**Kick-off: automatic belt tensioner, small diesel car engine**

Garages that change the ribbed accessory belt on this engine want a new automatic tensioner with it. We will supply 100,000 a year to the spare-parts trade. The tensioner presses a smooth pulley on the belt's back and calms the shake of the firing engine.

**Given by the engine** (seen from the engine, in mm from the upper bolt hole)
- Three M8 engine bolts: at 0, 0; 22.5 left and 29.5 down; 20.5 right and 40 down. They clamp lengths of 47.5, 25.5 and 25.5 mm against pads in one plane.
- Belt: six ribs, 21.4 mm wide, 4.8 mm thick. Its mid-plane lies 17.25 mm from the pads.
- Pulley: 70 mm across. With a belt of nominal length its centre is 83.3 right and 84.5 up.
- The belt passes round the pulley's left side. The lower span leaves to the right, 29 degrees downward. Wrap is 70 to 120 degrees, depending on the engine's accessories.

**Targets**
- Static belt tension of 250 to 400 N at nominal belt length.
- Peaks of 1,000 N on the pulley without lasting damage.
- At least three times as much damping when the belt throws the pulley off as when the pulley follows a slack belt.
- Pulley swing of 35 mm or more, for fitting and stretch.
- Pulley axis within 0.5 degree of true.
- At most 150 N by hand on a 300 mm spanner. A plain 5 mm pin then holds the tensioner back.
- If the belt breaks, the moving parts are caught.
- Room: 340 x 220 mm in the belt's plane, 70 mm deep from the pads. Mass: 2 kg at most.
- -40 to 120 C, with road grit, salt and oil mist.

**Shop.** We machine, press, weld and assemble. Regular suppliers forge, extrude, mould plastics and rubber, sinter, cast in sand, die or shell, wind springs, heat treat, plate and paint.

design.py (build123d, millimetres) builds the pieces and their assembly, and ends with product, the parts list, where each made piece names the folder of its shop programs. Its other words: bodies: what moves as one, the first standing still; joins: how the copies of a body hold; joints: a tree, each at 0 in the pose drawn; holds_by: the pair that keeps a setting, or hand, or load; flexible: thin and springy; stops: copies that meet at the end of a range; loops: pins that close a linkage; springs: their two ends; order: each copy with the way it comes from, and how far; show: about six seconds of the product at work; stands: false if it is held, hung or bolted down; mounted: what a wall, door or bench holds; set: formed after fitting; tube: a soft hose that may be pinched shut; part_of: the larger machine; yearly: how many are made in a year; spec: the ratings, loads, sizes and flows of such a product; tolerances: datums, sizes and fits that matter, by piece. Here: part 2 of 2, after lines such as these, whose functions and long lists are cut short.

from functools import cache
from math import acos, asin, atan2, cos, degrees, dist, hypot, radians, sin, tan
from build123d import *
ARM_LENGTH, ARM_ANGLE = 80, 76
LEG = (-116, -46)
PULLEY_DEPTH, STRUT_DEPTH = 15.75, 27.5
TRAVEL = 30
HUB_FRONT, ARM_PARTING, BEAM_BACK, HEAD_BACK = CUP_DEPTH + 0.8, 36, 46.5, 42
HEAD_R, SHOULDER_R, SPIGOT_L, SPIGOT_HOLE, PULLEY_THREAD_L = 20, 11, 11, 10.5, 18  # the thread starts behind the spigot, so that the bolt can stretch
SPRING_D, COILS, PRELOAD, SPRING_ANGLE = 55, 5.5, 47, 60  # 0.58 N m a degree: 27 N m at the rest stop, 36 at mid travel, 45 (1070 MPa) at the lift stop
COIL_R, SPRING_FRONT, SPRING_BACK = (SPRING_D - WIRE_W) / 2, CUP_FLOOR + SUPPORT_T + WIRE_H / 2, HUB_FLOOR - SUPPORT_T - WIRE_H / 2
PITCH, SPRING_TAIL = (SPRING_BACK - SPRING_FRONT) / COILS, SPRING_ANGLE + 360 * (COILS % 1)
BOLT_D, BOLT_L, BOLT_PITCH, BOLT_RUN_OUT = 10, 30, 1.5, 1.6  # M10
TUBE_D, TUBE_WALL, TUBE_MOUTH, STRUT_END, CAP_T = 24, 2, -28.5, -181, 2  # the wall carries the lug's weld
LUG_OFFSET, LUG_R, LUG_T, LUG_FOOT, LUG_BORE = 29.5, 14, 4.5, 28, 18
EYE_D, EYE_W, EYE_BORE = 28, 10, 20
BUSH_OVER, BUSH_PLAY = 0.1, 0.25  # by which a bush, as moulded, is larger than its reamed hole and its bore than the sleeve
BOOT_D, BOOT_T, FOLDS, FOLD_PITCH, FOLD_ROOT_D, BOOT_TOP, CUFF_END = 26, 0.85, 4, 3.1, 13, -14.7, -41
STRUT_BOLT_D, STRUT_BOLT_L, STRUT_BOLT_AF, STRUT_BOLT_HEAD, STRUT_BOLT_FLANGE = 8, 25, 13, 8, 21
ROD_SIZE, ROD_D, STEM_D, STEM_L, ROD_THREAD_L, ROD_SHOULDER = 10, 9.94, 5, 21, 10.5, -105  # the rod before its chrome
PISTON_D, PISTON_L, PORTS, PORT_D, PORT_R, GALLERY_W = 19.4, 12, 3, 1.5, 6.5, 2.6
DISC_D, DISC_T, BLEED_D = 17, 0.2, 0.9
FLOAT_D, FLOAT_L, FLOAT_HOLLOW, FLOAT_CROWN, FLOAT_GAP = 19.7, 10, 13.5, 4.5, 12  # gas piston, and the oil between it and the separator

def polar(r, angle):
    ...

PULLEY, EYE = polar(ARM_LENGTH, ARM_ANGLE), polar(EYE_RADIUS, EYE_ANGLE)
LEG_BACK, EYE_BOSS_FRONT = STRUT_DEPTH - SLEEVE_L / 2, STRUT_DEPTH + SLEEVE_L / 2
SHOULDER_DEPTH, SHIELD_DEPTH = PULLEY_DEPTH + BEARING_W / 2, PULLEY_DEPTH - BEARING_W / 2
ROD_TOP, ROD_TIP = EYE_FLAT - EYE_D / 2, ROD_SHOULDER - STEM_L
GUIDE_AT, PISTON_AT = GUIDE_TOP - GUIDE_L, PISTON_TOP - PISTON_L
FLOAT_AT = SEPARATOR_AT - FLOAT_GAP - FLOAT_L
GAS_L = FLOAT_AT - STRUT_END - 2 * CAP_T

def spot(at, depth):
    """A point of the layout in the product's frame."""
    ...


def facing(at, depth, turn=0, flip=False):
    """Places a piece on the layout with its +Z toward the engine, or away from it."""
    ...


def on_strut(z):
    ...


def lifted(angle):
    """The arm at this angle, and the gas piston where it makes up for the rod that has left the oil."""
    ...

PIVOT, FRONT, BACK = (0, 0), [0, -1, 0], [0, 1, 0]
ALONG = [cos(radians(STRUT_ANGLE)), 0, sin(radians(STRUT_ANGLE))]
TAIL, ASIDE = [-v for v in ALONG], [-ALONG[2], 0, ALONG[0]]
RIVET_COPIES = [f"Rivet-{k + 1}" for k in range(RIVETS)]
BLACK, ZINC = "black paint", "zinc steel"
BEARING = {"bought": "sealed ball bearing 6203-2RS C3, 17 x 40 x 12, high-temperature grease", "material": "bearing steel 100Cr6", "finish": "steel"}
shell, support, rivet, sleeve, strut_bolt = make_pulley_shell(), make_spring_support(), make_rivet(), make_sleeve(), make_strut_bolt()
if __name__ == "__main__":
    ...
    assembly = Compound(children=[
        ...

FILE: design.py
        facing(LEG, EYE_BOSS_FRONT, flip=True) * strut_bolt,  # Strut bolt-2
    ])

product = {
    "name": "Belt tensioner with hydraulic damper",
    "yearly": 100000,
    "pieces": {
        "Bracket": {"folder": "bracket", "material": "aluminium A380", "finish": "cast aluminium"},
        "Arm": {"folder": "arm", "material": "aluminium A380", "finish": "cast aluminium",
                "threads": [{"male": False, "d": BOLT_D, "pitch": BOLT_PITCH, "from": [ARM_LENGTH, 0, -SHOULDER_DEPTH], "to": [ARM_LENGTH, 0, -SHOULDER_DEPTH - PULLEY_THREAD_L]}]},

        "Pivot shaft": {"folder": "pivot_shaft", "material": "cold-heading steel C10C", "finish": "blackened steel", "set": True},
        "Pivot bush": {"bought": "wrapped composite bush 20 x 23 x 15", "material": "mild steel strip with sintered bronze and PTFE lining",
                       "finish": "tin-plated steel", "grams": 11.4},
        "Pivot O-ring": {"bought": "ORING 19.5x3", "material": "rubber NBR"},
        "Thrust washer": {"folder": "thrust_washer", "material": "PA6", "finish": "black plastic"},
        "End plate": {"folder": "end_plate", "material": "steel DC01", "finish": ZINC},
        "Spring": {"folder": "spring", "material": "spring steel", "finish": ZINC},  # tempered chrome-silicon wire
        "Spring support": {"folder": "spring_support", "material": "PA6-GF30", "finish": "black plastic"},
        "Pulley shell": {"folder": "pulley_shell", "material": "steel DC01", "finish": BLACK},
        "Bearing inner ring": {**BEARING, "grams": 20},
        "Bearing outer ring": {**BEARING, "grams": 45},
        "Rivet": {"bought": "semi-tubular rivet 3 x 5, oval head, steel, grips 3.2", "material": "steel", "finish": "steel", "grams": 0.3, "set": True},
        "Dust shield": {"folder": "dust_shield", "material": "steel DC01", "finish": ZINC},
        "Pulley bolt": {"folder": "pulley_bolt", "material": "bolt steel 23MnB4", "finish": ZINC,
                        "threads": [{"male": True, "d": BOLT_D, "pitch": BOLT_PITCH, "from": [0, 0, -BOLT_RUN_OUT], "to": [0, 0, -BOLT_L]}]},
        "Tube": {"folder": "tube", "material": "mild steel S235", "finish": BLACK, "set": True},
        "End cap": {"folder": "end_cap", "material": "cold-heading steel C10C", "finish": BLACK},
        "Side lug": {"folder": "side_lug", "material": "mild steel S235", "finish": BLACK},
        "Gas piston": {"folder": "gas_piston", "material": "PA6-GF30", "finish": "black plastic"},
        "Gas piston O-ring": {"bought": "ORING 16.5x2", "material": "rubber FKM, low-temperature grade"},
        "Separator": {"folder": "separator", "material": "sintered steel", "finish": "steel"},
        "Rod guide": {"folder": "rod_guide", "material": "sintered steel", "finish": "blackened steel"},
        "Guide bush": {"bought": "wrapped composite bush 10 x 12 x 12", "material": "mild steel strip with sintered bronze and PTFE lining",
                       "finish": "tin-plated steel", "grams": 3.1},
        "Guide O-ring": {"bought": "ORING 17x1.5", "material": "rubber FKM, low-temperature grade"},
        "Rod seal": {"bought": "hydraulic rod seal 10 x 16 x 4, low-temperature FKM u-cup, 160 bar", "material": "rubber FKM", "finish": "black rubber", "grams": 0.8},
        "Seal washer": {"folder": "seal_washer", "material": "steel DC01", "finish": ZINC},
        "Rod": {"folder": "rod", "material": "steel C45", "finish": "chrome"},
        "Rod eye": {"folder": "rod_eye", "material": "mild steel S235", "finish": BLACK},
        "Valve disc": {"folder": "valve_disc", "material": "spring steel", "finish": "steel", "flexible": True},
        "Piston": {"folder": "piston", "material": "sintered steel", "finish": "steel"},
        "Piston band": {"folder": "piston_band", "material": "PA6", "finish": "black plastic", "flexible": True},
        "Piston nut": {"bought": "ISO7040 M5"},
        "Boot": {"folder": "boot", "material": "rubber NBR", "finish": "black rubber"},
        "Eye bush": {"folder": "eye_bush", "material": "PA6", "finish": "black plastic"},
        "Lug bush": {"folder": "lug_bush", "material": "PA6", "finish": "black plastic"},
        "Sleeve": {"folder": "sleeve", "material": "structural steel S355", "finish": ZINC},
        "Strut bolt": {"bought": "hexagon bolt M8 x 25 with 21 mm flange, class 8.8, zinc plated, with locking patch", "material": "steel, class 8.8",
                       "finish": ZINC, "grams": 21, "threads": [{"male": True, "d": STRUT_BOLT_D, "pitch": 1.25, "from": [0, 0, -2.5], "to": [0, 0, -STRUT_BOLT_L]}]},
    },
    "bodies": {
        "bracket": ["Bracket-1"],
        "arm": ["Arm-1", "Pivot bush-1", "Pivot bush-2", "Spring support-2", "Thrust washer-1", "Bearing inner ring-1", "Dust shield-1", "Pulley bolt-1", "Sleeve-1", "Strut bolt-1"],
        "pulley": ["Pulley shell-1", "Pulley shell-2", "Bearing outer ring-1", *RIVET_COPIES],
        "tube": ["Tube-1", "End cap-1", "Side lug-1", "Lug bush-1", "Lug bush-2", "Separator-1", "Rod guide-1", "Guide bush-1", "Guide O-ring-1", "Rod seal-1", "Seal washer-1", "Boot-1"],
        "rod": ["Rod-1", "Rod eye-1", "Eye bush-1", "Eye bush-2", "Valve disc-1", "Piston-1", "Piston band-1", "Piston nut-1"],
        "gas piston": ["Gas piston-1", "Gas piston O-ring-1"],
    },
    "joins": [
        ["Pivot shaft-1", "Bracket-1", "press"], ["Pivot shaft-1", "Bracket-1", "stake"], ["Pivot shaft-1", "End plate-1", "stake"],
        ["Pivot bush-1", "Arm-1", "press"], ["Pivot bush-2", "Arm-1", "press"], ["Guide bush-1", "Rod guide-1", "press"],
        *[[f"{bush}-{k}", eye, "press"] for bush, eye in (("Eye bush", "Rod eye-1"), ("Lug bush", "Side lug-1")) for k in (1, 2)],
        *[[copy, "Pulley shell-1", "stake"] for copy in RIVET_COPIES], *[["Bearing outer ring-1", f"Pulley shell-{k}", "press"] for k in (1, 2)],
        ["End cap-1", "Tube-1", "weld"], ["Side lug-1", "Tube-1", "weld"],  # MAG: gas-tight seam; 2 mm fillet all round the lug, with no stop at its ends
        ["Rod eye-1", "Rod-1", "weld"],  # resistance butt weld over the rod's whole section
        ["Tube-1", "Separator-1", "crimp"], ["Tube-1", "Rod guide-1", "crimp"],
        ["Boot-1", "Tube-1", "press"],  # the cuff is stretched on, with its bead in a groove
    ],
    "joints": [
        {"name": "lift", "type": "hinge", "on": "bracket", "moves": "arm", "at": spot(PIVOT, ARM_PARTING), "axis": BACK, "range": [0, TRAVEL]},
        {"name": "spin", "type": "hinge", "on": "arm", "moves": "pulley", "at": spot(PULLEY, PULLEY_DEPTH), "axis": BACK},
        {"name": "swing", "type": "hinge", "on": "bracket", "moves": "tube", "at": spot(LEG, STRUT_DEPTH), "axis": FRONT},
        {"name": "stroke", "type": "slide", "on": "tube", "moves": "rod", "at": on_strut(GUIDE_AT), "axis": ALONG},
        {"name": "float", "type": "slide", "on": "tube", "moves": "gas piston", "at": on_strut(FLOAT_AT), "axis": ALONG, "range": [-GAS_L, FLOAT_GAP], "holds_by": "load"},  # floats between oil and gas
    ],
    "loops": [{"between": ["rod", "arm"], "at": spot(EYE, STRUT_DEPTH), "axis": BACK}],
    "stops": [{"joint": "lift", "at": angle, "between": ["Arm-1", "Bracket-1"]} for angle in (0, TRAVEL)]
    + [{"joint": "float", "at": at, "between": ["Gas piston-1", other]} for at, other in ((-GAS_L, "End cap-1"), (FLOAT_GAP, "Separator-1"))],
    "springs": [
        {"copy": "Spring-1", "from": ["bracket", spot(polar(COIL_R, SPRING_ANGLE), SPRING_FRONT)], "to": ["arm", spot(polar(COIL_R, SPRING_TAIL), SPRING_BACK)]},
        {"copy": "Boot-1", "from": ["tube", on_strut(TUBE_MOUTH)], "to": ["rod", on_strut(BOOT_TOP)]},  # a bellows that only follows the rod
    ],
    "order": [
        {"group": "pulley", "steps": [
            {"put": ["Pulley shell-2"]},
            {"put": ["Bearing inner ring-1", "Bearing outer ring-1"], "from": FRONT, "travel": 20},
            {"put": ["Pulley shell-1"], "from": FRONT, "travel": 20},
            {"put": RIVET_COPIES, "from": BACK, "travel": 25}]},

        {"group": "guide", "steps": [
            {"put": ["Rod guide-1"]},
            {"put": ["Guide bush-1", "Guide O-ring-1"], "from": TAIL, "travel": 15},
            {"put": ["Rod seal-1"], "from": ALONG, "travel": 10}]},
        {"group": "piston", "steps": [
            {"put": ["Piston-1"]},
            {"put": ["Piston band-1"], "from": TAIL, "travel": 12}]},
        {"group": "gas piston", "steps": [
            {"put": ["Gas piston-1"]},
            {"put": ["Gas piston O-ring-1"], "from": ALONG, "travel": 10}]},
        {"group": "rod", "steps": [
            {"put": ["Rod-1"]},
            {"put": ["Rod eye-1"], "from": ALONG, "travel": 10},  # the eye is reamed and the rod is chromed after this weld
            *[{"put": [copy], "from": TAIL, "travel": 125} for copy in ("Boot-1", "Seal washer-1", "@guide")],
            *[{"put": [copy], "from": TAIL, "travel": 25} for copy in ("Valve disc-1", "@piston", "Piston nut-1")]]},
        {"group": "strut", "steps": [
            {"put": ["Tube-1"]},
            {"put": ["Side lug-1"], "from": [-v for v in ASIDE], "travel": 10},  # the bore is reamed after this weld
            {"put": ["End cap-1"], "from": TAIL, "travel": 10},
            {"put": ["@gas piston"], "from": ALONG, "travel": 145},  # a needle beside its O-ring lets the nitrogen down to 4 bar, and is drawn
            {"put": ["Separator-1"], "from": ALONG, "travel": 120},  # on a mandrel, which holds it to depth while the grooves are rolled; oil is metered in through it
            {"put": ["@rod"], "from": ALONG, "travel": 105},  # under oil; a ram holds the guide to depth while bead and lip are rolled
            {"put": ["Eye bush-1", "Lug bush-1"], "from": FRONT, "travel": 20},
            {"put": ["Eye bush-2", "Lug bush-2"], "from": BACK, "travel": 20},
            {"put": ["Sleeve-1", "Sleeve-2"], "from": FRONT, "travel": 20}]},
        {"group": "arm", "steps": [
            {"put": ["Arm-1"]},
            *[{"put": [copy], "from": BACK, "travel": 35} for copy in ("Pivot bush-1", "Pivot bush-2")],
            {"put": ["Spring support-2"], "from": FRONT, "travel": 35}]},
        {"put": ["Bracket-1"]},
        {"put": ["Pivot shaft-1"], "from": BACK, "travel": 60},  # pressed to its shoulder, then riveted at the front
        *[{"put": [copy], "from": BACK, "travel": 60} for copy in ("Pivot O-ring-1", "Spring support-1", "Spring-1")],
        # A fixture's pin reaches through the winding hole to the spring's end and winds it, while the arm is turned in over the deep wall.
        # With the arm home the pin is drawn, and the abutment takes over
        {"put": ["@arm"], "from": BACK, "travel": 60},
        *[{"put": [copy], "from": BACK, "travel": 20} for copy in ("Thrust washer-1", "End plate-1")],
        *[{"put": [copy], "from": FRONT, "travel": 40} for copy in ("@pulley", "Dust shield-1")],
        {"put": ["Pulley bolt-1"], "from": FRONT, "travel": 40},  # with thread-locking compound, at 30 N m
        {"put": ["@strut"], "from": ASIDE, "travel": 80},
        {"put": ["Strut bolt-1"], "from": FRONT, "travel": 40},
        {"put": ["Strut bolt-2"], "from": BACK, "travel": 40},
    ],
    "show": [
        {"move": lifted(TRAVEL), "seconds": 1.4},
        {"move": lifted(TRAVEL / 2), "seconds": 0.8},
        {"move": {**lifted(TRAVEL / 2 + 4), "spin": 540}, "seconds": 1.2, "steady": True},
        {"move": {**lifted(TRAVEL / 2 - 3), "spin": 1080}, "seconds": 1.2, "steady": True},
        {"move": lifted(0), "seconds": 1.2},
    ],
    "tolerances": {bush: {"features": [{"at": [(hole + BUSH_OVER) / 2, 0, width / 4], "size": [-0.07, 0.07]}]}
                   for bush, hole, width in (("Eye bush", EYE_BORE, EYE_W), ("Lug bush", LUG_BORE, LUG_T))},
    "stands": False, "mounted": ["Bracket-1"], "part_of": "car engine",
    "spec": {
        "grams": 1650,
        "loads": [{"on": "Pulley shell-1", "newtons": 1200, "way": [sin(radians(ARM_ANGLE)), 0, -cos(radians(ARM_ANGLE))]}, {"joint": "lift", "newton_metres": 45},
                  {"in": "Tube-1", "bar": 45}],  # a peak of the belt against spring and damper; the fitter's spanner; the oil in that peak
        "flows": [{"of": "oil", "bar": 45, "in": [*(Vector(*on_strut(ROD_SHOULDER + 10)) + Vector(0, PORT_R, 0))], "out": on_strut(ROD_TIP - 2), "bore": BLEED_D}],
    },
}
